Kick-off: four-rotor crop sprayer, 10 litres

We build spraying equipment and sell it through farm dealers. They keep asking for a small spraying drone for terraces, orchards and wet fields that a tractor can't enter. It will be used daily in season by contractors who carry it in a pickup. We plan 500 a year, priced in the middle of the market: cost matters, but a day lost in season matters more.

**Needs**
- Carries 10 L (10 kg) of liquid. Dry, with its battery, it weighs no more than 20 kg.
- Peak thrust is twice the take-off weight, for gusts and hard stops.
- Covers a 4 m swath at 5 m/s with at least 15 L/ha.
- Flies 7 minutes at full weight on one battery, leaving a fifth of the charge.
- Measures no more than 2 m in width and in length, rotors turning. It packs into 800 x 800 x 650 mm without tools or loose parts.
- Is filled through an opening of at least 50 mm. The battery is changed without tools.
- Survives a 2 g landing with a full tank, and a 50 N sideways knock on any nozzle.
- Lives in spray mist, dust and sun, and is hosed down every evening.
- Propellers and nozzle supports are replaced with hand tools, with the electronics left closed.

**Must fit**
- The 12-cell, 44.4 V packs that our dealers can charge.
- Standard flat-fan tips with a 15 mm flange.

**Making it**
We have a general machine shop with sheet cutting, finishing and assembly. Outside suppliers do moulding, casting, forming, forging, composites, rubber and circuit boards.

Please come back with a layout, the numbers behind it, and a plain list of what still has to be tested.

**Design reasoning**

**What 28 kg in the air asks for**

I budget 16.4 kg dry. Adding up the pieces in aluminium points nearer 18.0 kg, still to be weighed, so I size for 18 + 10 = 28 kg. Each rotor then hovers at 28 x 9.81 / 4 = 69 N. Twice the weight is 137 N a rotor; I design the structure for 144 N.

Four loads govern:
- 144 N of lift at the end of an arm
- the pull of the spinning blades
- 137 N on each leg in a 2 g landing
- 50 N at a nozzle

**Large, slow rotors on a square X**

Smaller discs would make packing easier, but hover power rises as the disc shrinks. I take 750 mm propellers on a 1,420 mm diagonal. Neighbouring axes are 1,004 mm apart, so the discs clear each other by about 250 mm. The machine is about 1.75 m wide and long.

Ideal hover power is 69^1.5 / √(2 x 1.2 x 0.442) = about 555 W. At 68% rotor efficiency that is about 815 W, or 2.6 N m at 3,000 rpm. The direct-drive outrunner is rated at 2.8 N m and peaks at 5.1. A geared motor could be lighter, but adds a gearbox in spray and dust. A 12 mm shaft runs in two 6901 bearings, to be ordered with seals. The lower one takes the thrust; the upper one slides on a wave washer.

**Arms that wrap round the tank**

Arms that fold down are the obvious choice. Here the lances hang 250 mm under the arms. With the hinge 330 mm out, they would swing in to 80 mm from the centre, level with the tank's floor. Detachable arms would mean loose parts and broken hose and power connections. So the arms fold sideways about upright pins, through 136 degrees. The rotor is 380 mm beyond the pin, which brings the folded pod beside the next arm's hinge. A nylon rest there stops it and snaps behind a ridge. With the blades swung back, the package is about 715 mm square and 554 mm high.

Spread, the joint carries 144 N x 374 mm = 54 N m where its halves butt. A latch would wear loose. Instead a fluted sleeve with an M42 x 3 thread runs up a 3 degree cone and presses the halves together. A tooth with 0.04 mm of play takes lift and twist. About six turns free the thread, and the sleeve slides on to 27 mm, which is 2.5 mm past the tooth. A dowel then stops it, so it stays on the arm. The hinge halves are 7075 aluminium; sleeve cone and thread are hard anodised and greased.

The tubes are 38 x 1.5 mm, in 6061. At the root clamp's edge the stress is 144 x 604 / 1,510 mm³ = 58 MPa. Stiffness decides the diameter: the tube alone bends 5 mm at peak thrust, while a 25 mm tube of the same wall would bend 20 mm. Carbon tubes and plates would save more than half a kilogram. I choose aluminium because its ends can be turned, doweled and clamped directly, and the present 18.0 kg estimate allows it.

**Two plates instead of a deep frame**

The arm roots sit between two 2 mm laser-cut plates, 42 mm apart. The root moment of 144 x 626 mm = 90 N m becomes about 2 kN of push and pull in the plates. Split clamps, sawn from an extrusion, grip the tubes as the plates are bolted together. The power board lies between the arm roots, with the flight board above it.

**Blades that can be folded and replaced**

Each blade swings on an 8 mm pin held in two plates, and the spin pulls it straight. I estimate a pull of 1.85 kN at 3,800 rpm. The pin takes it in double shear, with about 30 MPa of shear and 120 MPa of bending where it is tapped. An O-ring under the blade gives friction. The blades are moulded in glass-filled nylon; laid-up carbon is stiffer, but slow to make at 4,000 blades a year. Four screws release a propeller.

**Tank low, battery on top of it**

The tank hangs between four splayed legs, under the middle of the rotors. The pack slides in from the front on two extruded rails on the tank's roof. A sprung bolt shuts in front of its flange and overlaps it by 5 mm. Putting the pack in the shell would need a sealed lid that is opened at every change. One stop enters a notch, so the pack can't go in reversed.

The tank is rotomoulded HDPE with a 3 mm wall. Blow moulding is quicker, but its tool is hard to justify for 500. The filler neck has a 57 mm bore and leans outward.

The legs are 16 x 1 mm tube in 7075. Treated as free cantilevers, they see about 90 MPa in the 2 g landing, at the socket's mouth and at the tank's bolt hole.

**Spraying**

Four 110-015 tips pass 4 x 0.6 = 2.4 L/min at 3 bar. At 4 m and 5 m/s that is 2.4 / 0.12 ha/min = 20 L/ha. Two diaphragm pumps feed the front and rear pairs; each is rated at 2.5 L/min and needs to give 1.2. Each nozzle hangs on a 14 mm tube. A 50 N knock puts about 120 MPa into it at the hose's slot.

**Power and leads through a folding arm**

Hover draws 88 A, and the peak is 4 x 54 = 216 A. The pack gives 240 A, and its anti-spark plug takes 150 A, 300 A peak. Each arm plug bears 30 A, 60 A peak, against 21 A in hover. The speed controller sits under its motor, with a gap pad to the die-cast pod. Power and signal leads run inside the arm, pass the hinge in a conduit and lie in three loose turns beyond it. Hoses run outside in clips, where a leak shows and drips clear of the leads in the tube.

**Processes and keeping water out**

Canopy and lower shell are injection moulded in ASA, which stands sun. Thermoformed shells would need their screw posts bonded in. The pods are die-cast, because 2,000 of each half a year share one shape with sockets, lugs and bosses. Pods have gaskets and vents, the shell's seam has sponge tape, and slit rubber discs close the lead openings. Pieces with few features are sawn, turned or laser-cut.

**Assembly and repair**

Each arm is built whole, with motor, leads and plug. It is plugged in, set on its dowel and held by two bolts. Legs and upper plate follow. The tank is leak-tested with its pumps, then hung between the legs, and the skids are fitted. Propellers and lances come next, then aerials, canopy and battery. A lance has three screws from below, so the pod stays shut.

**Check against the brief**

- Payload, 10 L: not shown. I estimate 10.3 L to the tank's flat roof; a moulded tank must be measured, and enlarged if short.
- Dry mass, 20 kg: open. The 18.0 kg estimate leaves out the stronger motors and what they need; these must be added, then weighed.
- Thrust, twice the weight: missed on present estimates. The structure allows for 144 N, but I expect only 109 N from these blades at 3,800 rpm, or 1.6 times the weight. More pitch or chord would help, but at the same rotor efficiency the motor's 5.1 N m peak stops at about 126 N, so the target also needs a stronger motor. Both must change before release: the blades to give 137 N at 3,800 rpm, and the motor to peak at 5.8 N m or more, since 137^1.5 / √(2 x 1.2 x 0.442) / 0.68 = about 2,290 W, and to be rated at 3.1 N m or more, since such blades hover at 3,800 x √(69 / 137) = about 2,700 rpm, where 815 W takes 2.9 N m. The peak draws some 21 x 2,290 / 815 = 59 A an arm, so speed controllers, arm plugs and pack must be worked out again, and all of it for more thrust if the heavier motors bring the machine over 28 kg.
- Application rate, 15 L/ha: met, 20 L/ha. The 4 m swath is to be tested.
- Endurance, 7 minutes: met by calculation at 28 kg, 16 Ah x 0.8 / 88 A = 8.7 minutes.
- Width and length, 2 m: met, about 1.75 m.
- Packed size, 800 x 800 x 650 mm: met, about 715 x 715 x 554 mm, without tools or loose parts.
- Filler, 50 mm: met, 57 mm. Battery change without tools: met, bolt and plug are pulled by hand.
- 2 g landing: legs pass, at 90 MPa (180 on one skid) against about 500 for 7075-T6 at yield; the moulded skid tees and the tank's inserts need a drop test.
- 50 N knock: the lance tube passes, its 120 MPa being half the yield of 6061-T6; the bought nozzle's collar and the joints up to the frame are to be tested.
- Spray mist, dust, sun and hosing down: to be tested. Under each motor's bell a gap of about 1 mm leads to the windings, which must be sealed in resin.
- Replacement with hand tools: met, by outside screws.
- Price: not costed; suppliers' quotes are needed.
- Dealers' packs: 12 cells and 44.4 V fit; please ask whether their cases have the drawn flange, notch and plug.
- Flat-fan tips: met, the flange is 15 mm.
- Daily use: wear and fatigue need an endurance run.

Weak spots still open: hover uses 93% of the motor's rated torque, so its heating on hot days must be worked out and tested. Lift bends the blade's neck while the spin pulls it. At 137 N, acting at 0.7 of the radius, it gives 68.5 x 221 / 128 mm³ = 118 MPa before the pull's relief, about what moist PA6-GF30 bears. The new blades need a thicker neck, or a calculation that clears it, before their spin test. Four rotors can't fly on after one fails, and this one I can't leave at that, because 28 kg could fall on someone. So the flight board must hold the machine inside a boundary set before take-off and kept clear of people; a strip along paths and houses may stay unsprayed, which you have yet to confirm. The boundary's margin for the fall has still to be worked out and tested before release. The boundary and the changes for more thrust aren't in the model yet: it still has the present blades, motors, speed controllers, arm plugs and pack.

design.py (build123d, millimetres) builds the pieces and their assembly, and ends with product, the parts list, where each made piece names the folder of its shop programs. Its other words: bodies: what moves as one, the first standing still; joins: how the copies of a body hold; joints: a tree, each at 0 in the pose drawn; stops: copies that meet at the end of a range; followers: pushed along until they touch; cables: drawn only; order: each copy with the way it comes from, and how far; show: about six seconds of the product at work; limbs: a latch, tab or flap that bends as part of its piece; carries: the load of its use; yearly: how many are made in a year; spec: the ratings, loads, sizes and flows of such a product; drives: what moves each axis; tools: tool points with their payload; balances: it walks, flies, swims or balances. Part 1 of 4:

FILE: design.py
"""Four-rotor crop sprayer, 10 litres. The nose points to -y, the filler to +x; the arms fold round the body."""
import math
from collections import namedtuple
from functools import cache

from build123d import *


UP, DOWN = (0, 0, 1), (0, 0, -1)
FOOT = (Align.CENTER, Align.CENTER, Align.MIN)
HEAD = (Align.CENTER, Align.CENTER, Align.MAX)
SIDES = (1, -1)
SMA_D = 6.35  # 1/4-36 UNS, the thread of SMA connectors
PITCH = {3: 0.5, 4: 0.7, 5: 0.8, 6: 1.0, SMA_D: 0.706, 8: 1.25}
CLEAR = {3: 3.4, 4: 4.5, 5: 5.5}
DRAFT = 2  # on the walls of shells and pods

# Skeleton. In an arm's frame x runs outward, y anticlockwise, and z = 0 is the tube's axis.
ARM_Z = 478
ROTOR_R = 710
ARM_ANGLES = (-45, 45, 135, 225)
ARM_NAMES = ("front left", "rear left", "rear right", "front right")
ROTOR_HANDS = (1, -1, 1, -1)  # 1: anticlockwise from above
TUBE_D, TUBE_WALL = 38, 1.5
TUBE_LEAD, TUBE_LEAD_ANGLE = 2, 15  # lead-ins for the sleeve's O-ring, to ISO 3601-2; they lie inside pod and sleeve
DOWEL_D, DOWEL_L = 4, 6  # a dowel in each round joint of an arm keeps its rotor upright

# Shell, heights from the arms' axis, where it parts
SHELL_PLAN = [(63, -140), (131, -72), (120, -57), (120, 63), (138, 88), (53, 173)]
SHELL_WALL, SHELL_CORNER, SHELL_EDGE = 2, 6, 4
CROWN = (41, 25, 1050, 620)  # height, y of the summit, radius along, radius across
PANEL = (45, 5, 800, 620)
PANEL_HALF, PANEL_FRONT, PANEL_CORNER, PANEL_REAR = 73, -50, -27, 140
NOSE_Y, TAIL_Y = SHELL_PLAN[0][1], SHELL_PLAN[-1][1]
NOSE_BEVEL, TAIL_BEVEL = 14, 21
PANEL_BLEND, BEVEL_BLEND, BOSS_BLEND = 1.5, 3, 0.5  # in the canopy's hollow corners
KEEL_Z, KEEL_HALF, CHINE_SLOPE = -45, 62, 18
POSTS = [(s * x, y) for x, y in ((71, -114), (112, 0), (69, 143)) for s in SIDES]
COLLAR_D, COLLAR_FLANGE, COLLAR_L, COLLAR_SQUEEZE = 43, 46, 6, 0.4
COLLAR_R = [143.6, 159.9, 159.9, 143.6]  # the shell's faces round the four arms
NOSE_W, NOSE_H, NOSE_L, NOSE_Z = 108, 30, 26, -4
NOSE_LAMP_X, NOSE_SCREW = 37, (22, -6)
NOSE_GATE = (4, 1.4)  # a land under the nose, at which its gate is cut off
GRILLE_W, GRILLE_H, GRILLE_Z, GRILLE_PEG = 78, 24, -19, 30
HATCH_W, HATCH_Y, HATCH_H, HATCH_SCREW = 116, (128, 175), 12, (38, 150)
SEAM_GAP, SEAM_TAPE = 1.3, (4, 2)  # sponge tape between the rims, and its free section
FLOOR_PORTS, PORT_BORES, PORT_TOP = [(0, 140), (76, 0)], (20, 28), -27  # pump and sensor leads, battery leads
EDGE_GROMMETS = [(20, 15, 24, 2), (32, 27, 36, 2)]  # in the plate above them: hole, bore, flange and flange thickness
NOSE_PORT, SHELL_PORT_D, VENT_PATCH = (0, -3), 8, (12, 0.3)
LEG_SEAL, LEG_SEAL_T, LEG_PORT = (-0.5, 3.5), 6, (106.2, 20, 27)  # foam round the leg sockets' necks: its inside and outside from the neck; the port's middle and sides

# Centre frame
PLATE_T, PLATE_GAP = 2, 42
DECK_Z = ARM_Z - PLATE_GAP / 2
UPPER_PLAN = [(50, -100), (62, -119), (72, -121), (78, -112), (96, -71), (108, -69), (108, -45), (100, -38), (100, -15), (116, -7), (116, 7), (100, 15), (100, 38), (108, 45), (108, 69),
              (94, 71), (72, 104), (76, 143), (68, 150), (60, 145), (48, 108)]
LOWER_PLAN = [(56, -130), (72, -121), (116, -76), (116, 80), (104, 108), (76, 146), (48, 164)]
CLAMP_R, CLAMP_L, CLAMP_W, CLAMP_SPLIT = 84, 44, 55, 0.3
CLAMP_BOLT_Y = 23.5
CLAMP_BOLTS = [(x, side * CLAMP_BOLT_Y) for x in (-14, 14) for side in SIDES]  # through both plates
CLAMP_TIES = [(0, side * CLAMP_BOLT_Y) for side in SIDES]  # hold the arm on the lower plate before the upper one goes on
CLINCH_HOLE = 5.4
LEG_BLOCK_W, LEG_BLOCK_SCREW, LEG_BLOCK_WELL = 20, -6, (7.5, 13)  # its upper screw lies inside its middle
STUB_FROM = CLAMP_R - CLAMP_L / 2
STACK = [(x, y) for x in (-24, 24) for y in (-24, 24)]
BOARD_T = 1.6
POWER_W, POWER_L, POWER_CUT, POWER_T = 100, 120, 34, 2
STACK_LOW, STACK_HIGH, DAMPER_H = 6, 20, 8
POWER_Z = DECK_Z + STACK_LOW
PAD_Z = POWER_Z + POWER_T
CONTROL_Z = PAD_Z + STACK_HIGH + DAMPER_H
CONTROL_W, COVER_H = 58, 11
BATTERY_PAD, PUMP_PLUG, LAMP_PLUG, LINK_PLUG = (41, 10), (9, 50), (7, -53), (0, -45)  # on the power board
ARM_SOCKET, ARM_PLUG_END, ARM_PLUG_SECTION, ARM_PLUG_PITCH, ARM_PIN_R, ARM_PIN_HOLE = (38, 53), 61.5, (15.8, 8.4), 7.2, 40.3, 2.7  # XT60, along an arm
BATTERY_HOLE, LEAD_HOLE_D = 5.5, 2.8
THROTTLE_PLUG, DATA_PLUG, RECEIVER_PLUG, SENSOR_PLUG, RADAR_PLUG = 9, 12.2, 13.3, 2.5, -10.8  # along the flight board's edges
RADIO_AT, RECEIVER_AT = (0, -102), (0, 106)

# Folding joint: the halves butt, the tongue's tooth takes lift and twist, and the sleeve wedges the tongue against the outer half
HINGE_FROM, BLOCK_FROM, BLOCK_STEP, RING_END, TONGUE_END, TONGUE_GAP = 266, 305, 325, 336, 364, 0.3
SOCKET_D, BLOCK_HALF, HINGE_BORE, CONE_FROM, CONE_ANGLE = 43, 22.5, 30, 342, 3
SOCKET_BORE, SOCKET_PLAY = 37.8, 0.05  # the stub tube's end is turned to a sliding fit in the socket
TONGUE_HALF, TOOTH_END, TOOTH_HALF, TOOTH_PLAY, TOOTH_LEAD = 19.5, 368, 6, 0.04, 0.6
PIN_X, PIN_Y, PIN_D, KNUCKLE_R, KNUCKLE_SLOPE = 330, 27, 6, 6, 9
LUG_HALF, LUG_IN, LUG_END, FORK_FLOOR, FORK_HALF, FORK_IN, FORK_CORNER = 15, 16, 341.5, 322.5, 16.1, 8, 6
KNUCKLE_SCREWS, KNUCKLE_DIMPLES = [(311, 18), (319, 18)], (-13.5, -4.5, 4.5, 13.5)
EAR_HALF, EAR_Z, SLIT_W, SLIT_END = 7, -29, 2.5, 301
EAR_SCREWS, EAR_SCREW_Z = (275, 291), -25.5
AERIAL_X, AERIAL_BASE_H, JACK_HEX, JACK_THREAD = 315, 15, 2, 7
THREAD_FROM, THREAD_END, THREAD_RELIEF, SPIGOT_END = 372, 391, 4.5, 436
LOCK_M, LOCK_PITCH, LOCK_TURNS = 42, 3, 9
SLEEVE_FROM, SLEEVE_END, SLEEVE_D, SLEEVE_LIP = 343.5, 400, 51, 393  # 2 mm of take-up at the lug and at the lip
FLUTES, FLUTE_D, FLUTE_DEPTH, FLUTE_END = 12, 12, 1.2, 388
SEAL_X = 396
SOCKET_DOWEL_X, SPIGOT_DOWEL_X = 297, SLEEVE_END + LOCK_TURNS * LOCK_PITCH + DOWEL_D / 2  # the second is also the sleeve's stop
GROMMET_X, GROMMET_SQUEEZE, GROMMET_T, GROMMET_SLIT = (96, 654), 0.8, 3, 0.15
BATTERY_D, SUPPLY_D, THROTTLE_D, COAX_D, CONDUIT_D = 8.5, 4.2, 2.5, 1.8, 13
SUPPLY_AT, THROTTLE_AT, COAX_AT, COIL_R = (11, -3), (0, -9), (4, 4), 11  # y and z of the leads in an arm
CONDUIT_X = (300, 470)
REST_X, REST_W, REST_BACK, REST_REACH, REST_JAW, REST_SCREW_Z = 317, 12, 3.5, 24.5, (12, 8), (4, -11)  # reaches are from the block's side; the upper jaw's tip is the folded pod's stop
CATCH_R, CATCH_H, CATCH_L, CATCH_PLAY, FINGER_T = (35, 37.4, 38, 39.6), 1.7, 12, 0.2, 2.5  # a ridge under the pod, behind which the lower jaw snaps
CLIP_R, CLIP_W, CLIP_WALL, CLIP_STEM, HOSE_D, HOSE_Z, CLIP_SCREW_Z = (213, 501), 7, 1.5, 7.6, 8, -39, -26.5

# Motor pod, from the rotor's axis at the tube's height
POD_R, POD_WALL, POD_TOP, POD_DEPTH, POD_FLOOR, POD_FLOOR_D = 42.5, 2.2, 12, 21.5, 4.5, 30
POD_SOCKET, POD_SOCKET_R, POD_TUBE_END, POD_DOWEL_X = -118, 21, -48, -106
POD_LUG_H, POD_LUG_W, POD_LUG_X, POD_LUG_Y = 7, 8.5, (-94, -81), 24
POD_SPLIT, POD_GASKET_T, POD_VENT = 0.4, 1, (-4, 30)  # each rim stands back from the parting by the first
POD_LUG_SCREWS = [(x, side * POD_LUG_Y) for x in POD_LUG_X for side in SIDES]
POD_RIM_SCREWS, RIM_BOSS_D = [(16.5, side * 31.5) for side in SIDES], 5.8
LENS_W, LENS_H, LENS_Z, LENS_PORT_Y, LENS_PORT_D = 42, 19, -6.5, 8, 6
ESC_D, ESC_Z, ESC_SCREWS = 76, -12, [(-29.5, 17), (-29.5, -17), (31, 0)]
ESC_PAD, PHASE_PAD, ESC_PLUG, FET_X = (-21.5, 26), (-32.5, 7), (-11, 27), -21
PHASE_PLUG, PHASE_SOCKET_H = (22, 8), 12  # MR60: the motor's half is bonded in the pod's top and mates as the pod is shut
HEAT_PAD, HEAT_PAD_GAP, HEAT_PAD_X = (12, 42, 3), 2.6, FET_X + 1  # on a pedestal in the floor; it takes in the six transistors under the board

# Outrunner, 36 slots and 40 poles
SHAFT_D, BEARING_D, BEARING_W = 12, 24, 6
BEARING_Z, WAVE_WASHER, WAVE_ROOM = (10, 33), (19, 23.5, 0.25), 1.2
CARRIER_TOP, CARRIER_FLANGE, CARRIER_PILOT, CARRIER_PCD = 39, 54, 29, 38
STATOR_D, STATOR_BORE, STATOR_Z, SLOTS, POLES = 76, 48, (18, 36), 36, 40
BELL_D, BELL_BORE, BELL_Z, BELL_WEB, BELL_BOSS, BELL_BREAK = 85, 83, (13, 45), 3, (36, 47), 0.3
MAGNET_Z = (17, 37)
SHAFT_SPACER, SHAFT_WASHER = (15.5, 12.1), (5.3, 15, 2)

# Propeller: each blade swings on a pin that stands in both plates
HUB_L, HUB_W, YOKE_T, CLAMP_PLATE_T = 77, 21, 5, 4
HUB_EYE, PIVOT_RECESS, SCREW_RECESS = 9, (10, 1.5), (6.2, 2.5)
HUB_SCREWS = [(x, y) for x in (-12, 12) for y in (-5.5, 5.5)]
PIVOT_R, PIVOT_D, PIVOT_HEAD, BUSH_D = 28.5, 8, (11, 1.5), 10
ROOT_T, NECK_T, ROOT_PLAY, ROOT_W, ROOT_L, EYE_D, SHIM_D, SHIM_T = 10, 5.9, 0.4, 22, 13, 17, 18, 1
BUSH_L = ROOT_T + 2 * SHIM_T
SPACER_D, SPACER_L, SPACER_SEAT = 6, 13, 0.6
FRICTION_RING, FRICTION_SEAT = (9, 2.5), (15, 1.7)  # squeezed by a sixth, it takes up the blade's end play and gives about 200 N mm of friction
YOKE_TOP = BELL_BOSS[1] + YOKE_T
BLADE_Z = YOKE_TOP + ROOT_PLAY + SHIM_T + ROOT_T / 2
CLAMP_PLATE_Z = YOKE_TOP - SPACER_SEAT + SPACER_L
# span from the pivot; leading edge y, z; trailing edge y, z; thickness; thickness at the edges; camber
BLADE_ROWS = [(ROOT_L, ROOT_W / 2, 0, -ROOT_W / 2, 0, NECK_T, NECK_T, 0), (21, 12.5, 0.3, -13, -1, 6, 4.6, 0.2), (32, 15, 1, -19, -4.5, 5.9, 2.4, 0.8),
              (44, 17.5, 1.7, -26, -9.5, 5.5, 1.2, 1.5), (56, 20, 2.2, -33, -14.5, 5.1, 1, 2.1), (68, 22.5, 2.5, -39, -18.5, 4.8, 1, 2.6),
              (80, 24.3, 2.5, -42, -20.5, 4.7, 1, 2.8), (94, 24.4, 2.5, -41.5, -19.5, 4.6, 1, 2.8), (116, 23.7, 2.5, -38.5, -16, 4.5, 1, 2.7),
              (152, 23, 2.5, -33, -11.5, 4.2, 1, 2.4), (212, 21.3, 2.5, -24.5, -6.3, 3.6, 1, 1.9), (272, 19.7, 2.5, -17, -3, 3, 1, 1.4),
              (346.5, 18, 2.5, -8.5, -0.6, 2.2, 1, 0.9)]

# Spray lance, from the tube's axis
ROD_SOCKET_D, ROD_SOCKET_L, ROD_SOCKET_BORE = 19, 44, 28
ROD_FLANGE, ROD_PILOT, ROD_SCREW_R, ROD_PIN = (32, 2.5), (8, 1.5), 12.8, (3, 18, -32)  # the pin's diameter, length and height in the socket
ROD_D, ROD_WALL, ROD_END, ROD_SLOT_Z, ROD_SLOT = 14, 1, -190, -93, (7, 26)
ROD_TOP = -POD_DEPTH - ROD_SOCKET_L + ROD_SOCKET_BORE
VALVE_Z, NOZZLE_CAP_Z, TIP_Z, NOZZLE_SCREW = -204, -225, -250, (-11.8, 3.8, ROD_END + 5)
UNION_AT, UNION_LEAN, UNION_L = (672, 0, -57), 45, 34

# Landing gear; a leg's frame stands on the skid's axis
SKID_X, SKID_L, PAD_D, PAD_L = 226, 480, 26, 122
SKID_Z = PAD_D / 2
LEG_D, LEG_WALL, LEG_Y, LEG_LEAN = 16, 1, 57, 15
LEG_REACH = (DECK_Z - PLATE_T - SKID_Z) / math.cos(math.radians(LEG_LEAN))
LEG_TOP_X = SKID_X - LEG_REACH * math.sin(math.radians(LEG_LEAN))
LEG_SOCKET_W, LEG_SOCKET_L, LEG_SOCKET_BORE, LEG_SOCKET_BOLT, LEG_SCREW_Y = 22, 42, 24, 15, 5
LEG_SOCKET_R, LEG_NECK_W, LEG_NECK_L, LEG_SCREW_X = 3, 16, 9, -2.5  # the neck passes the shell's floor inside its wall
LEG_BLOCK_X = LEG_TOP_X + LEG_SCREW_X
LEG_FROM, LEG_END = LEG_D / 2 + 0.2, LEG_REACH - LEG_SOCKET_L + LEG_SOCKET_BORE
TEE_R, TEE_W, TEE_H, TEE_EAR, TEE_EAR_T, TEE_SPLIT, TEE_PIN, TEE_BOSS = 10.5, 32, 48, (13.5, 36), 4, 0.4, 22, 12
SIDE_BAR_L, SIDE_BAR_H = 140, 22
SADDLE_AT = {1: 240, -1: 264}  # along the legs, left and right
SADDLE_FOOT, SADDLE_R, SADDLE_H = 22, 11, 18
BRACE_W, BRACE_T, BRACE_SCREW_Y = 10, 5, (25, -8)
TIES_AT, TIE_W, BUNDLE, LEAD_CLIP = (395, 333), 3.6, (11.5, 4), (9.5, 5.2, 1.2)  # along the rear legs; a bundle's distance and radius; a P-clip's reach, bore and strip

# Tank, 10 litres
TANK_WALL, TANK_EDGE, TANK_TOP, TANK_BELT, TANK_BELLY, TANK_FLOOR = 3, 8, 290, 228, 163, 107
TANK_FRONT, TANK_REAR = -152, 146
RIDGE_X, RIDGE_TOP, TANK_BLEND = 89, 308, 4
FILLER_AT, FILLER_LEAN, FILLER_D, FILLER_PITCH, DUCT_HALF = (217, 0, 341), 15, 80, 4, 42
CAP_D, CAP_H, CAP_WALL, CAP_BORE, CAP_SEAL_D, CAP_SEAL_T, MOUTH_D, VENT_D = 85, 22, 2.5, 75.4, 76, 2, 62, 4
NECK_FOOT, NECK_BORE, NECK_RELIEF, NECK_BEAD = -27, 57, (-25, -19), (69, 1)
CAP_THREAD, CAP_RELIEF = (-16, -10), (80.4, -4)  # it comes off in under three turns
OUTLET_Y, OUTLET_Z, OUTLET_D = 92, 117, 42
OUTLET_BOSS, LEVEL_BOSS, BOSS_FLANGE = (16, 22), (10, 15), 2  # thread and hole in the tank
METER_Y, LEVEL_AT = -118, (-80, 30, 142)
INSERT_D, INSERT_L, INSERT_CONE = 10, 12, 14
FRONT_CLIP_AT, FLANK_CLIP_AT = (-68, 215), (62, 196)  # x and z, y and z
RAIL_L, RAIL_IN, RAIL_OUT, RAIL_T, RAIL_SLOT, RAIL_SCREW, RAIL_COUNTERSINK = 230, 62, 86, 3, 4.6, (70, 90), 9.8
RAIL_RAMP, RAIL_FLARE = (12, 2.4), (12, 1.9)  # lead-in at both ends: run and rise of the floor, then of the wall
STOP_SPOTS, STOP_D, STOP_H = [(62, 121), (-50, 107)], 10, 8  # the second enters a notch in the pack's rear, so that it can't go in turned round
LATCH_AT, LATCH_T = (66, -137), RAIL_T
BOLT_AT, BOLT_W, BOLT_TRAVEL, BOLT_SCREWS = (-86, -129.2), 6, 8, [(-14, -12), (-24, -12)]  # the sprung bolt in front of the pack's flange
BOLT_BEVEL, BOLT_LAND = 30, 0.5  # the bevel's angle to the pack's way in, and the flat at its tip
BATTERY_W, BATTERY_H, BATTERY_Y, BATTERY_FLANGE = 157, 74, (-126, 115.8), 4
PUMP_X, PUMP_Y, PUMP_Z, PUMP_PLATE_T = 85, 174, 211, 4
PUMP_FEET = [(x, z) for x in (-26.5, 26.5) for z in (26, 64)]
RADAR_Z, RADAR_EARS, RADAR_STANDOFF = 249, [(x, z) for x in (-32, 32) for z in (-26, 26)], 30
PLUG_AT, PLUG_LEAN, PLUG_SIZE = (100, -26, 390), (-30, -24, 0), (13, 25, 40)
REAR_TEE_AT, FRONT_TEE_AT = (86, 140, 423), (-72, -124, 427)


def sin(angle):
    return math.sin(math.radians(angle))


def cos(angle):
    return math.cos(math.radians(angle))


def tan(angle):
    return math.tan(math.radians(angle))


def cone_r(x):
    """The radius of the lock's cone."""
    return BLOCK_HALF - (x - CONE_FROM) * tan(CONE_ANGLE)


TONGUE_TIP_R = cone_r(TONGUE_END)
# The folded pod lies against the neighbour's arm rest; a folded blade stops on a spacer of the hub.
FOLDED_REACH = REST_JAW[0] + POD_R - REST_JAW[1] * tan(DRAFT)
FOLD = math.degrees(math.acos((BLOCK_HALF + FOLDED_REACH - PIN_X) / math.hypot(ROTOR_R - PIN_X, PIN_Y)) + math.atan2(PIN_Y, ROTOR_R - PIN_X))
SPACER_OFF = (PIVOT_R - HUB_SCREWS[-1][0], HUB_SCREWS[-1][1])
BLADE_FOLD = 180 - math.degrees(math.atan2(SPACER_OFF[1], SPACER_OFF[0]) + math.asin((ROOT_W + SPACER_D) / 2 / math.hypot(*SPACER_OFF)))

Hole = namedtuple("Hole", "at along d depth tap tap_depth ream countersink", defaults=(0, 0, 0, 0))


def tapped(at, along, m, length, depth):
    """A hole with `length` of thread, drilled `depth` deep."""
    return Hole(at, along, round(20 * (m - PITCH[m])) / 20, depth, m, length)


def reamed(at, along, d, depth):
    return Hole(at, along, d - 0.2, depth, ream=d)


def dowel_hole(x, r, side):
    """From above (1) or below (-1), through a wall of that outer radius on an arm's axis."""
    return reamed((x, 0, side * r), (0, 0, -side), DOWEL_D, DOWEL_L)


def drill(holes):
    """Cuts drilled holes, with their points, into the part being built."""
    with BuildPart() as bits:
        for hole in holes:
            mouth, r = Plane(hole.at, z_dir=hole.along), (hole.ream or hole.d) / 2
            with Locations(mouth.offset(-0.2)):
                Cylinder(r, hole.depth + 0.2, align=FOOT)
                if hole.tap:
                    Cylinder(hole.tap / 2, hole.tap_depth + 0.2, align=FOOT)
            with Locations(mouth.offset(hole.depth)):
                Cone(r, 0, r / tan(59), align=FOOT)
            if hole.countersink:
                with Locations(mouth.offset(-0.2)):
                    Cone(hole.countersink / 2 + 0.2, r, hole.countersink / 2 + 0.2 - r, align=FOOT)
    add(bits.part, mode=Mode.SUBTRACT)


def drilled(blank, holes):
    with BuildPart() as piece:
        add(blank)
        drill(holes)
    return piece.part


def boss(spots, z0, z1, d, draft=1, mode=Mode.ADD):
    """Drafted posts that are d across at z1 and widen toward z0."""
    with Locations(*[Plane((x, y, z0), z_dir=UP if z1 > z0 else DOWN) for x, y in spots]):
        Cone(d / 2 + abs(z1 - z0) * tan(draft), d / 2, abs(z1 - z0), align=FOOT, mode=mode)


def rod(at, along, d, length, mode=Mode.ADD):
    with Locations(Plane(at, z_dir=along)):
        Cylinder(d / 2, length, align=FOOT, mode=mode)


def block(x, y, z, mode=Mode.ADD):
    """A box between the limits (from, to) on each axis."""
    with Locations((sum(x) / 2, sum(y) / 2, sum(z) / 2)):
        Box(x[1] - x[0], y[1] - y[0], z[1] - z[0], mode=mode)


def both_sides(half):
    return [*half, *[(-x, y) for x, y in reversed(half)]]


def outline(points, plane=Plane.XY, corner=0):
    with BuildSketch(plane) as sketch:
        with BuildLine():
            Polyline(*points, close=True)
        make_face()
        if corner:
            fillet(sketch.vertices(), corner)
    return sketch.sketch


def turned(profile, axis=Axis.Z):
    """A profile of (radius, height) revolved about Z, or about X."""
    with BuildPart() as piece:
        section = outline(profile, Plane.XZ) if axis == Axis.Z else outline([(h, r) for r, h in profile])
        revolve(section, axis)
    return piece.part


def tube(d, wall, start, end, plane=Plane.XY):
    with BuildPart() as piece:
        with BuildSketch(plane.offset(start)):
            Circle(d / 2)
            Circle(d / 2 - wall, mode=Mode.SUBTRACT)
        extrude(amount=end - start)
    return piece.part


# Places
ARMS = [Rot(0, 0, angle) * Pos(0, 0, ARM_Z) for angle in ARM_ANGLES]
PODS = [arm * Pos(ROTOR_R, 0, 0) for arm in ARMS]
HUBS = [pod * Rot(0, 0, 90) for pod in PODS]
PIVOTS = [hub * Rot(0, 0, turn) * Pos(PIVOT_R, 0, 0) for hub in HUBS for turn in (0, 180)]
LEG_SIDES = [(side, y) for side in SIDES for y in (-LEG_Y, LEG_Y)]
LEGS = [Pos(side * SKID_X, y, SKID_Z) * Rot(0, 0, 90 - 90 * side) * Rot(0, -LEG_LEAN, 0) for side, y in LEG_SIDES]
SADDLES = [leg * Pos(0, 0, SADDLE_AT[side]) for leg, (side, _) in zip(LEGS, LEG_SIDES)]
SHELL = Pos(0, 0, ARM_Z)
NOSE = Pos(0, NOSE_Y, 0) * Rot(90 + DRAFT, 0, 0) * Pos(0, NOSE_Z, 0)  # on the lower shell; z looks forward
GRILLE = Pos(0, TAIL_Y, 0) * Rot(0, 0, 180) * Rot(90 + DRAFT, 0, 0) * Pos(0, GRILLE_Z, 0)
FILLER = Pos(*FILLER_AT) * Rot(0, FILLER_LEAN, 0)  # the top of the cap
PUMPS = [Pos(side * PUMP_X, PUMP_Y, PUMP_Z) for side in SIDES]
RADARS = [Pos(0, TANK_FRONT, RADAR_Z) * Rot(90, 0, 0), Pos(0, TANK_REAR + PUMP_PLATE_T + RADAR_STANDOFF, RADAR_Z) * Rot(-90, 0, 0)]


def point(place, *xyz):
    return tuple(round(v, 3) for v in (place * Pos(*xyz)).position)


def way(place, *xyz):
    return tuple(round(v, 5) for v in (place * Pos(*xyz)).position - place.position)


def facing(at, along):
    return Location(Plane(at, z_dir=along))


# ---- Shell


def shell_plan(inset):
    with BuildSketch() as plan:
        add(outline(both_sides(SHELL_PLAN)))
        if inset:
            offset(amount=-inset, kind=Kind.INTERSECTION)
        fillet(plan.vertices().filter_by(lambda v: abs(v.Y) > 66), SHELL_CORNER - inset)
        fillet(plan.vertices().filter_by(lambda v: abs(v.Y) < 64), SHELL_CORNER + inset)
    return plan.sketch


def crown(shape, inset):
    """All that lies under a roof which is curved both ways."""
    top, y, along, across = shape
    with BuildPart() as roof:
        with BuildSketch(Plane.XZ):
            with Locations((0, along - across)):
                Circle(across - inset)
            with Locations((0, along - 45)):
                Rectangle(320, 100, mode=Mode.INTERSECT)
        revolve(axis=Axis.X, revolution_arc=32)
    return Pos(0, y, top - along) * Rot(-16, 0, 0) * roof.part


@cache
def canopy_body(inset):
    with BuildPart() as body:
        extrude(shell_plan(inset), 48, taper=DRAFT)
        add(crown(CROWN, inset), mode=Mode.INTERSECT)
        for y, z, out in ((NOSE_Y, NOSE_BEVEL, -1), (TAIL_Y, TAIL_BEVEL, 1)):
            bevel = Plane((0, y, z), z_dir=(0, out * cos(42), sin(42))).offset(-inset)
            split(bisect_by=bevel, keep=Keep.BOTTOM)
            if inset == SHELL_WALL:
                fillet(body.faces().filter_by(bevel)[0].edges().sort_by(Axis.Z)[:-1], BEVEL_BLEND)
        roof = body.faces().sort_by(SortBy.AREA).filter_by(lambda f: f.center().Z > 25)[-1]
        fillet(roof.edges(), SHELL_EDGE - inset)
        with BuildSketch(Plane.XY.offset(30)) as panel:
            with BuildLine():
                half, corner = PANEL_HALF + 4, PANEL_CORNER - 3
                ThreePointArc((-half, corner), (0, PANEL_FRONT - 4), (half, corner))
                Polyline((half, corner), (half - 3, PANEL_REAR + 15), (3 - half, PANEL_REAR + 15), (-half, corner))
            make_face()
            if inset:
                offset(amount=-inset / cos(40), kind=Kind.INTERSECTION)
            fillet(panel.vertices(), 20 - inset)
        with BuildPart() as raised:
            extrude(panel.sketch, 17, taper=40)
            add(crown(PANEL, inset), mode=Mode.INTERSECT)
            if inset == SHELL_WALL:
                fillet(raised.faces().filter_by(GeomType.REVOLUTION)[0].edges(), PANEL_BLEND)
        if not inset:  # the panel's foot, which runs out toward the tail
            fillet(body.edges(Select.NEW).sort_by(Axis.Y)[:-1], PANEL_BLEND)
    return body.part


def arm_bores(length=50):
    with BuildPart() as bores:
        for angle in ARM_ANGLES:
            rod((125 * cos(angle), 125 * sin(angle), 0), (cos(angle), sin(angle), 0), COLLAR_D, length)
    return bores.part


def canopy_wells():
    with BuildPart() as wells:
        boss(POSTS, 40, PLATE_GAP / 2 + PLATE_T + 1.5, 6.2)
        boss(POSTS, 30, PLATE_GAP / 2 + PLATE_T, CLEAR[3], 0.5)
    return wells.part


@cache
def make_canopy():
    with BuildPart() as bosses:
        boss(POSTS, 36, PLATE_GAP / 2 + PLATE_T, 9.4)
        add(canopy_body(SHELL_WALL / 2), mode=Mode.INTERSECT)
    with BuildPart() as canopy:
        add(canopy_body(0))
        add(canopy_body(SHELL_WALL), mode=Mode.SUBTRACT)
        add(bosses.part)
        fillet(canopy.edges(Select.NEW), BOSS_BLEND)
        add(canopy_wells(), mode=Mode.SUBTRACT)
        add(arm_bores(), mode=Mode.SUBTRACT)
        split(bisect_by=Plane.XY.offset(SEAM_GAP))
    return canopy.part


def seam_tape(angle):
    """The length of tape on the lower shell's rim between the two arms on either side of that bearing."""
    width, thick = SEAM_TAPE
    with BuildPart() as tape:
        with BuildSketch():
            add(shell_plan(0.2))
            add(shell_plan(0.2 + width), mode=Mode.SUBTRACT)
            with Locations(Rot(0, 0, angle - 45) * Pos(COLLAR_D / 2, COLLAR_D / 2)):
                Rectangle(200, 200, align=(Align.MIN, Align.MIN), mode=Mode.INTERSECT)
        extrude(amount=thick)
    return tape.part


@cache
def hull_body(inset):
    with BuildPart() as body:
        extrude(shell_plan(inset), KEEL_Z - 2, taper=DRAFT)
        with BuildSketch(Plane.XZ) as section:
            add(outline(both_sides([(KEEL_HALF, KEEL_Z), (KEEL_HALF + 100, KEEL_Z + 100 * tan(CHINE_SLOPE)), (KEEL_HALF + 100, 10)])))
            fillet(section.vertices().group_by(Axis.Y)[0], 30)
            if inset:
                offset(amount=-inset)
        extrude(amount=200, both=True, mode=Mode.INTERSECT)
        belly = body.faces().filter_by(lambda f: f.normal_at().Z < -0.5)
        rim = [edge for face in belly for edge in face.edges() if sum(edge in other.edges() for other in belly) == 1]
        fillet(rim, SHELL_EDGE - inset)
    return body.part


def leg_ports():
    with BuildPart() as ports:
        with BuildSketch(Plane.XY.offset(0.5 - PLATE_GAP / 2 - PLATE_T)):
            with Locations(*[(side * LEG_PORT[0], y) for side, y in LEG_SIDES]):
                RectangleRounded(*LEG_PORT[1:], 5.5)
        extrude(amount=-25, taper=-DRAFT)
    return ports.part


def hull_openings():
    """What the pins in the lower half of the mould form: screw wells, and ports for the leads."""
    under = -PLATE_GAP / 2 - PLATE_T
    with BuildPart() as openings:
        boss(POSTS, -50, under - 2, 6.4)
        boss(POSTS, -30, under, CLEAR[3], 0.5)
        for spot, bore in zip(FLOOR_PORTS, PORT_BORES):
            boss([spot], -50, PORT_TOP, bore - 0.1, 0.6)
    return openings.part


@cache
def hull_moulding():
    with BuildPart() as bosses:
        boss(POSTS, KEEL_Z, -PLATE_GAP / 2 - PLATE_T, 10.6)
        for spot, bore in zip(FLOOR_PORTS, PORT_BORES):
            boss([spot], KEEL_Z, PORT_TOP, bore + 3, 0.6)
        add(hull_body(SHELL_WALL / 2), mode=Mode.INTERSECT)
    with BuildPart() as hull:
        add(hull_body(0))
        add(hull_body(SHELL_WALL), mode=Mode.SUBTRACT)
        add(bosses.part)
        add(hull_openings(), mode=Mode.SUBTRACT)
        add(leg_ports(), mode=Mode.SUBTRACT)
        add(arm_bores(), mode=Mode.SUBTRACT)
    return hull.part


HULL_HOLES = [
    *[Hole(point(NOSE, side * NOSE_SCREW[0], NOSE_SCREW[1], 0), way(NOSE, 0, 0, -1), 3.2, 3) for side in SIDES],
    Hole(point(NOSE, *NOSE_PORT, 0), way(NOSE, 0, 0, -1), SHELL_PORT_D, 3),
    *[Hole(point(GRILLE, side * GRILLE_PEG, 0, 0), way(GRILLE, 0, 0, -1), 3.2, 3) for side in SIDES],
    Hole(point(GRILLE, 0, 0, 0), way(GRILLE, 0, 0, -1), SHELL_PORT_D, 3),
    *[Hole((side * HATCH_SCREW[0], HATCH_SCREW[1], KEEL_Z), UP, 3.2, 3) for side in SIDES],
]


def make_lower_shell():
    return drilled(hull_moulding(), HULL_HOLES)


def make_arm_collar():
    r, seat = TUBE_D / 2 - COLLAR_SQUEEZE, COLLAR_D / 2 + COLLAR_SQUEEZE
    return turned([(r, -COLLAR_L), (seat, -COLLAR_L), (seat, 0), (COLLAR_FLANGE / 2, 0), (COLLAR_FLANGE / 2, 1), (COLLAR_D / 2, 2), (r, 2)])


def leg_neck(grow=0):
    """Flush with the socket on three sides."""
    with BuildSketch() as neck:
        with Locations(((LEG_NECK_W - LEG_SOCKET_W) / 2, 0)):
            RectangleRounded(LEG_NECK_W + 2 * grow, LEG_SOCKET_W + 2 * grow, LEG_SOCKET_R + grow)
    return neck.sketch


def make_leg_seal():
    inside, outside = LEG_SEAL
    with BuildPart() as seal:
        extrude(leg_neck(outside) - leg_neck(inside), LEG_SEAL_T)
    return seal.part


# Flat grommets grip the leads and shut their ports; each hole is slit to the rim, so that a lead is laid in with its plug on; the squeeze shuts the slits
Grommet = namedtuple("Grommet", "bore thick leads")
ARM_LEADS = [*[(SUPPLY_D, spot) for spot in both_sides([SUPPLY_AT])], (THROTTLE_D, THROTTLE_AT)]
AERIAL_LEADS = [(COAX_D, spot) for spot in both_sides([COAX_AT])]
TAIL_LEADS = [(d, (5.4 * cos(a), 5.4 * sin(a))) for d, a in ((3.5, 20), (3.5, 160), (2, 90), (2.5, -40), (2.5, -140), (2, -75), (2, -105))]
BATTERY_LEADS = [(BATTERY_D, (0, side * 5.5)) for side in SIDES]
NOSE_LEADS = [(2, (1.9 * cos(a), 1.9 * sin(a))) for a in (90, -30, 210)]
TUBE_BORE = TUBE_D - 2 * TUBE_WALL
GROMMETS = {"lead": Grommet(TUBE_BORE, GROMMET_T, ARM_LEADS), "aerial": Grommet(TUBE_BORE, GROMMET_T, ARM_LEADS + AERIAL_LEADS[:1]), "twin": Grommet(TUBE_BORE, GROMMET_T, ARM_LEADS + AERIAL_LEADS),
            "tail": Grommet(PORT_BORES[0], 2 * GROMMET_T, TAIL_LEADS), "battery": Grommet(PORT_BORES[1], 2 * GROMMET_T, BATTERY_LEADS), "nose": Grommet(SHELL_PORT_D, GROMMET_T, NOSE_LEADS)}


def flat_grommet(kind):
    bore, thick, leads = GROMMETS[kind]
    with BuildPart() as grommet:
        with BuildSketch():
            Circle((bore + GROMMET_SQUEEZE) / 2)
            for d, spot in leads:
                with Locations(spot):
                    Circle(d / 2, mode=Mode.SUBTRACT)
                    Rectangle(bore, GROMMET_SLIT, math.degrees(math.atan2(spot[1], spot[0])), (Align.MIN, Align.CENTER), Mode.SUBTRACT)
        extrude(amount=thick)
    return grommet.part


def make_tail_grommet():
    return flat_grommet("tail")


def make_battery_grommet():
    return flat_grommet("battery")


def make_nose_grommet():
    return flat_grommet("nose")


def nose_body(inset):
    with BuildPart() as body:
        with BuildSketch():
            SlotOverall(NOSE_W - 2 * inset, NOSE_H - 2 * inset)
        extrude(amount=NOSE_L - inset, taper=8)
        fillet(body.edges().group_by(Axis.Z)[-1], 3 - inset)
        with BuildSketch():
            with Locations((0, 9)):
                RectangleRounded(50 - 2 * inset, 20 - 2 * inset, 6 - inset)
        extrude(amount=NOSE_L - 4 - inset, taper=8)
    return body.part


def nose_windows():
    with BuildPart() as windows:
        boss([(side * NOSE_LAMP_X, 0) for side in SIDES], NOSE_L + 1, NOSE_L - 3, 10.1, 0.5)
        boss([(0, 0)], NOSE_L + 1, NOSE_L - 3, 12.1, 0.5)
    return windows.part


def make_nose_housing():
    screws = [(side * NOSE_SCREW[0], NOSE_SCREW[1]) for side in SIDES]
    with BuildPart() as housing:
        add(nose_body(0))
        with Locations((0, (SHELL_WALL - NOSE_H) / 2)):
            Box(NOSE_GATE[0], SHELL_WALL, NOSE_GATE[1], align=FOOT)
        add(nose_body(SHELL_WALL), mode=Mode.SUBTRACT)
        boss(screws, NOSE_L - 1, 0, 5.8, 0.5)
        boss(screws, 0, NOSE_L - 3, 2, 0.5, Mode.SUBTRACT)
        add(nose_windows(), mode=Mode.SUBTRACT)
    return housing.part


def make_rear_grille():
    with BuildPart() as grille:
        with BuildSketch():
            RectangleRounded(GRILLE_W, GRILLE_H, 2)
        extrude(amount=2, taper=DRAFT)
        with BuildSketch(Plane.XY.offset(2)):
            with GridLocations(8, 0, 10, 1):
                Rectangle(2.2, GRILLE_H - 2)
        extrude(amount=2.5, taper=5)
        with BuildSketch():  # breather slot
            SlotOverall(14, 2.4, rotation=90)
        extrude(amount=2, taper=-DRAFT, mode=Mode.SUBTRACT)
        boss([(side * GRILLE_PEG, 0) for side in SIDES], 0, -3, 3)
    return grille.part


def hatch_body(inset):
    with BuildPart() as body:
        with BuildSketch(Plane.XY.offset(HATCH_H)):
            with Locations((0, sum(HATCH_Y) / 2)):
                RectangleRounded(HATCH_W - 2 * inset, HATCH_Y[1] - HATCH_Y[0] - 2 * inset, 5 - inset)
        extrude(amount=inset - 2 * HATCH_H, taper=1)
        fillet(body.edges().group_by(Axis.Z)[0], 3 - inset)
    return body.part


def hatch_step(reach):
    """The room that the shell takes over the tray."""
    with BuildPart() as step:
        extrude(outline([(60, 0), (HATCH_Y[1] - 3, 0), (HATCH_Y[1] - 2.5, HATCH_H + 2), (60, HATCH_H + 2)], Plane.YZ), reach, both=True)
    return step.part


def hatch_port():
    with BuildPart() as port:  # leads to the tank
        boss(FLOOR_PORTS[:1], -HATCH_H - 1, 3 - HATCH_H, 16)
    return port.part


def make_rear_hatch():
    """A tray under the tail for the compass; its rear wall rises behind the shell. z = 0 is the shell's keel."""
    screws = [(side * HATCH_SCREW[0], HATCH_SCREW[1]) for side in SIDES]
    with BuildPart() as hatch:
        add(hatch_body(0))
        add(hatch_body(SHELL_WALL), mode=Mode.SUBTRACT)
        add(hatch_step(HATCH_W), mode=Mode.SUBTRACT)
        boss(screws, 1 - HATCH_H, 0, 5.8)
        boss(screws, 0, 2 - HATCH_H, 2.1, 0.5, Mode.SUBTRACT)
        add(hatch_port(), mode=Mode.SUBTRACT)
    return hatch.part


# ---- Centre frame

ROOT_BOLTS, TIE_BOLTS, ROOT_DOWELS = ([point(Rot(0, 0, angle), CLAMP_R + x, y, 0)[:2] for angle in ARM_ANGLES for x, y in spots] for spots in (CLAMP_BOLTS, CLAMP_TIES, [(0, 0)]))
LEG_SCREWS = [(side * LEG_BLOCK_X, y + dy) for side, y in LEG_SIDES for dy in (-LEG_SCREW_Y, LEG_SCREW_Y)]
BLOCK_SCREWS = [(side * (LEG_BLOCK_X + LEG_BLOCK_SCREW), y) for side, y in LEG_SIDES]
POWER_PLAN = both_sides([(POWER_W / 2 - POWER_CUT, -POWER_L / 2), (POWER_W / 2, POWER_CUT - POWER_L / 2), (POWER_W / 2, POWER_L / 2 - POWER_CUT), (POWER_W / 2 - POWER_CUT, POWER_L / 2)])


def make_upper_plate():
    with BuildSketch() as window:  # the power board lifts out through it
        add(outline(POWER_PLAN))
        offset(amount=3)
    with BuildPart() as plate:
        with BuildSketch():
            add(outline(both_sides(UPPER_PLAN), corner=4))
            add(window.sketch, mode=Mode.SUBTRACT)
            with Locations(*ROOT_BOLTS, *BLOCK_SCREWS, *ROOT_DOWELS):
                Circle(CLEAR[4] / 2, mode=Mode.SUBTRACT)
            with Locations(*TIE_BOLTS):
                Circle(4, mode=Mode.SUBTRACT)
            with Locations(*POSTS):
                Circle(CLEAR[3] / 2, mode=Mode.SUBTRACT)
        extrude(amount=PLATE_T)
    return plate.part


def make_lower_plate():
    with BuildPart() as plate:
        with BuildSketch():
            add(outline(both_sides(LOWER_PLAN), corner=6))
            with Locations(*ROOT_BOLTS, *TIE_BOLTS):
                Circle(CLINCH_HOLE / 2, mode=Mode.SUBTRACT)
            with Locations(*LEG_SCREWS):
                Circle(CLEAR[4] / 2, mode=Mode.SUBTRACT)
            with Locations(*ROOT_DOWELS):
                Circle(DOWEL_D / 2 + 0.1, mode=Mode.SUBTRACT)
            with Locations(*POSTS, *STACK):
                Circle(CLEAR[3] / 2, mode=Mode.SUBTRACT)
            for spot, (hole, *_) in zip(FLOOR_PORTS, EDGE_GROMMETS):
                with Locations(spot):
                    Circle(hole / 2 + 0.1, mode=Mode.SUBTRACT)
            with Locations(*[(side * HATCH_SCREW[0], HATCH_SCREW[1]) for side in SIDES]):  # for the driver at the hatch's screws
                Circle(4, mode=Mode.SUBTRACT)
        extrude(amount=PLATE_T)
    return plate.part


def root_clamp_section():
    with BuildSketch() as section:
        with Locations((0, CLAMP_SPLIT)):
            Rectangle(CLAMP_W, PLATE_GAP / 2 - CLAMP_SPLIT, align=(Align.CENTER, Align.MIN))
        Circle(TUBE_D / 2, mode=Mode.SUBTRACT)
        fillet(section.vertices(), 0.5)
    return section.sketch


ROOT_CLAMP_HOLES = [*[Hole((x, y, PLATE_GAP / 2), DOWN, CLEAR[4], PLATE_GAP / 2 + 1) for x, y in CLAMP_BOLTS + CLAMP_TIES], dowel_hole(0, PLATE_GAP / 2, 1)]


def make_root_clamp():
    with BuildPart() as clamp:
        extrude(Plane.YZ * root_clamp_section(), CLAMP_L / 2, both=True)
        drill(ROOT_CLAMP_HOLES)
    return clamp.part


LEG_BLOCK_HOLES = [*[Hole((0, side * LEG_SCREW_Y, PLATE_GAP), DOWN, CLEAR[4], PLATE_GAP + 1) for side in SIDES], tapped((LEG_BLOCK_SCREW, 0, PLATE_GAP), DOWN, 4, 10, 12)]


def make_leg_block():
    """Over each leg, it ties the socket to both plates."""
    with BuildPart() as leg_block:
        Box(LEG_BLOCK_W, LEG_BLOCK_W, PLATE_GAP, align=FOOT)
        drill(LEG_BLOCK_HOLES)
        for hole in LEG_BLOCK_HOLES[:2]:
            rod(hole.at, DOWN, *LEG_BLOCK_WELL, Mode.SUBTRACT)
    return leg_block.part


BATTERY_PADS = [(BATTERY_PAD[0], side * BATTERY_PAD[1]) for side in SIDES]
ARM_PINS = [(ARM_PIN_R, side * ARM_PLUG_PITCH / 2) for side in SIDES]
ARM_PADS = [[point(Rot(0, 0, angle), x, y, 0)[:2] for x, y in ARM_PINS] for angle in ARM_ANGLES]


def make_power_board():
    with BuildPart() as board:
        with BuildSketch():
            add(outline(POWER_PLAN))
            for spots, d in ((STACK, 3.2), (BATTERY_PADS, BATTERY_HOLE), (sum(ARM_PADS, []), ARM_PIN_HOLE)):
                with Locations(*spots):
                    Circle(d / 2, mode=Mode.SUBTRACT)
        extrude(amount=POWER_T)
    return board.part


def make_flight_board():
    with BuildPart() as board:
        with BuildSketch():
            RectangleRounded(CONTROL_W, CONTROL_W, 3)
            with Locations(*STACK):
                Circle(1.6, mode=Mode.SUBTRACT)
        extrude(amount=BOARD_T)
    return board.part


def cover_body(inset):
    with BuildPart() as body:
        with BuildSketch():
            RectangleRounded(CONTROL_W + 4 - 2 * inset, CONTROL_W + 4 - 2 * inset, 5 - inset)
        extrude(amount=COVER_H - inset, taper=DRAFT)
        fillet(body.edges().group_by(Axis.Z)[-1], 2.5 - inset)
    return body.part


def cover_wells():
    with BuildPart() as wells:
        boss(STACK, COVER_H + 1, 1.5, 6.2)
        boss(STACK, 3, -1, CLEAR[3], 0.5)
    return wells.part


def cover_windows(reach=CONTROL_W / 2 + 3):
    with BuildPart() as windows:  # for the plugs
        for plane in (Plane.XZ, Plane.YZ):
            extrude(outline(both_sides([(18.5, -1), (18, 6)]), plane), reach, both=True)
    return windows.part


def make_flight_cover():
    with BuildPart() as cover:
        add(cover_body(0))
        add(cover_body(1.5), mode=Mode.SUBTRACT)
        boss(STACK, COVER_H - 1, 0, 8.4)
        add(cover_wells(), mode=Mode.SUBTRACT)
        add(cover_windows(), mode=Mode.SUBTRACT)
    return cover.part


# ---- Arms, drawn at their place along x


STUB_HOLES = [*[dowel_hole(CLAMP_R, TUBE_D / 2, side) for side in SIDES], dowel_hole(SOCKET_DOWEL_X, TUBE_D / 2, 1)]
ARM_TUBE_HOLES = [dowel_hole(x, TUBE_D / 2, -1) for x in (SPIGOT_DOWEL_X, ROTOR_R + POD_DOWEL_X)]
ARM_TUBE_END = ROTOR_R + POD_TUBE_END
TUBE_TIP_R = TUBE_D / 2 - TUBE_LEAD * tan(TUBE_LEAD_ANGLE)
STUB_SEAT = [((SOCKET_BORE - SOCKET_PLAY) / 2, x) for x in (BLOCK_FROM, HINGE_FROM)]


def make_stub_tube():
    outside = [*STUB_SEAT, (TUBE_D / 2, HINGE_FROM), (TUBE_D / 2, STUB_FROM)]
    return drilled(turned([*outside, (TUBE_BORE / 2, STUB_FROM), (TUBE_BORE / 2, BLOCK_FROM)], Axis.X), STUB_HOLES)


def make_arm_tube():
    """The lock sleeve's O-ring is greased, and passes either end unharmed."""
    outside = [(TUBE_TIP_R, THREAD_END), (TUBE_D / 2, THREAD_END + TUBE_LEAD), (TUBE_D / 2, ARM_TUBE_END - TUBE_LEAD), (TUBE_TIP_R, ARM_TUBE_END)]
    return drilled(turned([*outside, (TUBE_BORE / 2, ARM_TUBE_END), (TUBE_BORE / 2, THREAD_END)], Axis.X), ARM_TUBE_HOLES)


def make_lead_grommet():
    """Squeezed into both ends of an arm, it grips the leads, so that folding doesn't pull at their ends, and keeps water from the pod and the body."""
    return flat_grommet("lead")


def make_aerial_grommet():
    return flat_grommet("aerial")


def make_twin_grommet():
    return flat_grommet("twin")


def socket_section():
    """Across the inner half's clamp: a ring with two ears underneath."""
    with BuildSketch() as section:
        Circle(SOCKET_D / 2)
        with Locations((0, EAR_Z)):
            Rectangle(2 * EAR_HALF, -EAR_Z, align=(Align.CENTER, Align.MIN))
        fillet(section.vertices().filter_by(lambda v: EAR_Z + 1 < v.Y < 0), 4.1)
    return section.sketch

def block_section():
    with BuildSketch() as section:
        with Locations((-BLOCK_HALF, 0)):
            Rectangle(BLOCK_HALF + PIN_Y + KNUCKLE_R, 2 * BLOCK_HALF, align=(Align.MIN, Align.CENTER))
        fillet(section.vertices().group_by(Axis.X)[0], 7)
    return section.sketch


def fork_section():
    with BuildSketch() as section:
        Circle(BLOCK_HALF)
        Rectangle(PIN_Y + KNUCKLE_R, 2 * BLOCK_HALF, align=(Align.MIN, Align.CENTER))
    return section.sketch


def knuckle_plan():
    """The inner half from above: the knuckle is round about the pin and slopes back to the block."""
    with BuildSketch() as plan:
        edge = PIN_Y + KNUCKLE_R
        add(outline([(BLOCK_FROM, -30), (RING_END, -30), (RING_END, edge), (BLOCK_FROM + KNUCKLE_SLOPE, edge), (BLOCK_FROM, edge - KNUCKLE_SLOPE)]))
        fillet(plan.vertices().group_by(Axis.Y)[-1].sort_by(Axis.X)[-1], KNUCKLE_R)
    return plan.sketch


INNER_HINGE_HOLES = [
    *[Hole((x, -EAR_HALF, EAR_SCREW_Z), (0, 1, 0), CLEAR[3], EAR_HALF - 0.5) for x in EAR_SCREWS],
    *[tapped((x, EAR_HALF, EAR_SCREW_Z), (0, -1, 0), 3, EAR_HALF, EAR_HALF + 1.5) for x in EAR_SCREWS],
    *[tapped((REST_X, -BLOCK_HALF, z), (0, 1, 0), 3, 5.3, 6.1) for z in REST_SCREW_Z],
    *[tapped((AERIAL_X, 0, side * BLOCK_HALF), (0, 0, -side), SMA_D, 10, 12) for side in SIDES],
    *[tapped((x, y, BLOCK_HALF), DOWN, 3, 7, 8) for x, y in KNUCKLE_SCREWS],
    *[Hole((BLOCK_FROM + KNUCKLE_SLOPE / 2, PIN_Y + KNUCKLE_R - KNUCKLE_SLOPE / 2, z), (cos(45), -sin(45), 0), 4, 2) for z in KNUCKLE_DIMPLES],
    dowel_hole(SOCKET_DOWEL_X, SOCKET_D / 2, 1),
]


def make_inner_hinge():
    with BuildPart() as knuckle:
        extrude(Plane.YZ.offset(BLOCK_FROM) * block_section(), BLOCK_STEP - BLOCK_FROM)
        extrude(Plane.YZ.offset(BLOCK_STEP) * fork_section(), RING_END - BLOCK_STEP)
        extrude(knuckle_plan(), 30, both=True, mode=Mode.INTERSECT)
    with BuildPart() as hinge:
        add(turned([(0, RING_END), (BLOCK_HALF, RING_END), (BLOCK_HALF, CONE_FROM), (cone_r(TOOTH_END), TOOTH_END), (0, TOOTH_END)], Axis.X))
        split(bisect_by=Plane.XZ)  # the tongue is half a cone; its edges are relieved, so that the sleeve bears on its back and presses the flats together
        side_view = [(RING_END, 30), (CONE_FROM, 30), (CONE_FROM, TONGUE_HALF), (TONGUE_END, TONGUE_HALF), (TONGUE_END, TOOTH_HALF), (TOOTH_END - TOOTH_LEAD, TOOTH_HALF), (TOOTH_END, TOOTH_HALF - TOOTH_LEAD)]
        extrude(outline([*side_view, *[(x, -z) for x, z in reversed(side_view)]], Plane.XZ), 30, both=True, mode=Mode.INTERSECT)
        add(knuckle.part)
        extrude(Plane.YZ.offset(HINGE_FROM) * socket_section(), BLOCK_FROM - HINGE_FROM)
        with BuildSketch(Plane.YZ.offset(FORK_FLOOR)):
            with Locations((FORK_IN + 20, 0)):
                RectangleRounded(40, 2 * FORK_HALF, FORK_CORNER)
        extrude(amount=RING_END - FORK_FLOOR, mode=Mode.SUBTRACT)
        rod((HINGE_FROM, 0, 0), (1, 0, 0), HINGE_BORE, TOOTH_END - HINGE_FROM, Mode.SUBTRACT)
        add(turned([(0, HINGE_FROM), (SOCKET_BORE / 2 + 0.5, HINGE_FROM), (SOCKET_BORE / 2, HINGE_FROM + 0.5), (SOCKET_BORE / 2, BLOCK_FROM), (0, BLOCK_FROM)], Axis.X), mode=Mode.SUBTRACT)
        with BuildSketch(Plane.XY.offset(-17)):
            SlotCenterPoint((HINGE_FROM, 0), (SLIT_END, 0), SLIT_W)
        extrude(amount=-15, mode=Mode.SUBTRACT)
        rod((PIN_X, PIN_Y, -30), UP, PIN_D, 60, Mode.SUBTRACT)
        drill(INNER_HINGE_HOLES)
    return hinge.part


def lug_plan():
    with BuildSketch() as plan:
        heel, edge = PIN_X - KNUCKLE_R, PIN_Y + KNUCKLE_R
        add(outline([(heel, LUG_IN), (LUG_END, LUG_IN), (LUG_END, PIN_Y - 1), (PIN_X + 2, edge), (heel, edge)]))
        fillet(plan.vertices().group_by(Axis.Y)[-1], KNUCKLE_R - 0.05)
    return plan.sketch


def lug_section():
    with BuildSketch() as section:
        Circle(BLOCK_HALF)
        with Locations((LUG_IN, 0)):
            Rectangle(PIN_Y + KNUCKLE_R - LUG_IN, 2 * LUG_HALF, align=(Align.MIN, Align.CENTER))
        fillet(section.vertices().filter_by(lambda v: LUG_IN < v.X < BLOCK_HALF), 4.2)
    return section.sketch


SPIGOT_R = TUBE_D / 2 - TUBE_WALL - 0.1
THREAD_ROOT_R = LOCK_M / 2 - 2
OUTER_HINGE_PROFILE = [(BLOCK_HALF, RING_END), (BLOCK_HALF, CONE_FROM), (TONGUE_TIP_R, TONGUE_END), (LOCK_M / 2, THREAD_FROM - THREAD_RELIEF), (THREAD_ROOT_R, THREAD_FROM - THREAD_RELIEF),
                       (THREAD_ROOT_R, THREAD_FROM), (LOCK_M / 2, THREAD_FROM), (LOCK_M / 2, THREAD_END - 2), (THREAD_ROOT_R, THREAD_END), (SPIGOT_R, THREAD_END),
                       (SPIGOT_R, SPIGOT_END - 0.8), (SPIGOT_R - 0.8, SPIGOT_END)]
SPIGOT_HOLES = [dowel_hole(SPIGOT_DOWEL_X, SPIGOT_R, -1)]


def make_outer_hinge():
    with BuildPart() as hinge:
        extrude(Plane.YZ.offset(RING_END) * lug_section(), LUG_END - RING_END)
        split(bisect_by=Plane((0, BLOCK_HALF + 2, 0), z_dir=(0, 1, 0)), keep=Keep.BOTTOM)
        extrude(lug_plan(), LUG_HALF, both=True)
        add(turned([(0, RING_END), *OUTER_HINGE_PROFILE, (0, SPIGOT_END)], Axis.X))
        block((RING_END, TONGUE_END + TONGUE_GAP), (-30, 0), (-30, 30), Mode.SUBTRACT)
        block((TONGUE_END, TOOTH_END + TONGUE_GAP), (-30, 0), (-TOOTH_HALF - TOOTH_PLAY / 2, TOOTH_HALF + TOOTH_PLAY / 2), Mode.SUBTRACT)
        rod((RING_END, 0, 0), (1, 0, 0), HINGE_BORE, SPIGOT_END - RING_END, Mode.SUBTRACT)
        rod((PIN_X, PIN_Y, -LUG_HALF), UP, PIN_D + 2, 2 * LUG_HALF, Mode.SUBTRACT)
        drill(SPIGOT_HOLES)
    return hinge.part


SLEEVE_THREAD = (THREAD_FROM, SLEEVE_LIP - 5)
RELIEF_R, LIP_R, SEAL_R = LOCK_M / 2 + 0.3, TUBE_D / 2 + 0.2, TUBE_D / 2 + 1.25
SLEEVE_BORE = [(cone_r(SLEEVE_FROM) + 0.5, SLEEVE_FROM), (cone_r(SLEEVE_FROM + 0.5), SLEEVE_FROM + 0.5), (TONGUE_TIP_R, TONGUE_END), (TONGUE_TIP_R, THREAD_FROM), (LOCK_M / 2, THREAD_FROM),
               (LOCK_M / 2, SLEEVE_THREAD[1]), (RELIEF_R, SLEEVE_THREAD[1]), (RELIEF_R, SLEEVE_LIP), (LIP_R, SLEEVE_LIP), (LIP_R, SEAL_X - 1), (SEAL_R, SEAL_X - 1), (SEAL_R, SEAL_X + 1),
               (LIP_R, SEAL_X + 1), (LIP_R, SLEEVE_END)]


def make_lock_sleeve():
    r = SLEEVE_D / 2
    with BuildPart() as sleeve:
        add(turned([*SLEEVE_BORE, (r - 3, SLEEVE_END), (r, SLEEVE_END - 3), (r, SLEEVE_FROM + 0.5), (r - 0.5, SLEEVE_FROM)], Axis.X))
        with BuildSketch(Plane.YZ.offset(SLEEVE_FROM)):
            with PolarLocations(r + FLUTE_D / 2 - FLUTE_DEPTH, FLUTES):
                Circle(FLUTE_D / 2)
        extrude(amount=FLUTE_END - SLEEVE_FROM, mode=Mode.SUBTRACT)
    return sleeve.part


HOOK_Z = -POD_DEPTH - CATCH_PLAY
FINGER_Z = HOOK_Z - CATCH_H


@cache
def rest_moulding():
    """A C that stands out sideways from the block: x is the reach, y the height. The folded pod bends its lower jaw down by 1.5 mm, and is pulled out with 30 to 45 N."""
    hook_foot, hook_top = (FOLDED_REACH - r for r in CATCH_R[1::-1])
    jaw, low = REST_JAW
    lower = [(0, FINGER_Z - 1), (2, FINGER_Z - FINGER_T), (REST_REACH, FINGER_Z - 2), (REST_REACH, FINGER_Z - 1), (hook_top + 0.6, HOOK_Z), (hook_top - 0.1, HOOK_Z), (hook_foot - 0.1, FINGER_Z),
             (REST_BACK + 1.5, FINGER_Z), (REST_BACK, FINGER_Z + 1.5)]
    upper = [(REST_BACK, 16.5), (REST_BACK + 1, 16.5), (jaw - 2.5, low), (jaw, low), (jaw, low + 2.5), (5.5, 21.5), (3, 21.5), (0, 17.5)]
    with BuildPart() as rest:
        extrude(outline(lower + upper), REST_W / 2, both=True, taper=0.6)
    return rest.part


REST_HOLES = [Hole((REST_BACK, z, 0), (-1, 0, 0), CLEAR[3], 5) for z in REST_SCREW_Z]


def make_arm_rest():
    return drilled(rest_moulding(), REST_HOLES)


def make_aerial_base():
    with BuildPart() as base:
        with BuildSketch(Plane.XY.offset(AERIAL_BASE_H)):
            RectangleRounded(20, 24, 4)
        extrude(amount=-AERIAL_BASE_H, taper=-1)
        with BuildSketch():
            RectangleRounded(16.5, 20.5, 2.2)
        extrude(amount=AERIAL_BASE_H - 2, taper=1, mode=Mode.SUBTRACT)
        boss([(0, 0)], AERIAL_BASE_H - 1, 0, 12.8)
        boss([(0, 0)], -1, AERIAL_BASE_H + 1, 9.4, 0.5, Mode.SUBTRACT)
    return base.part
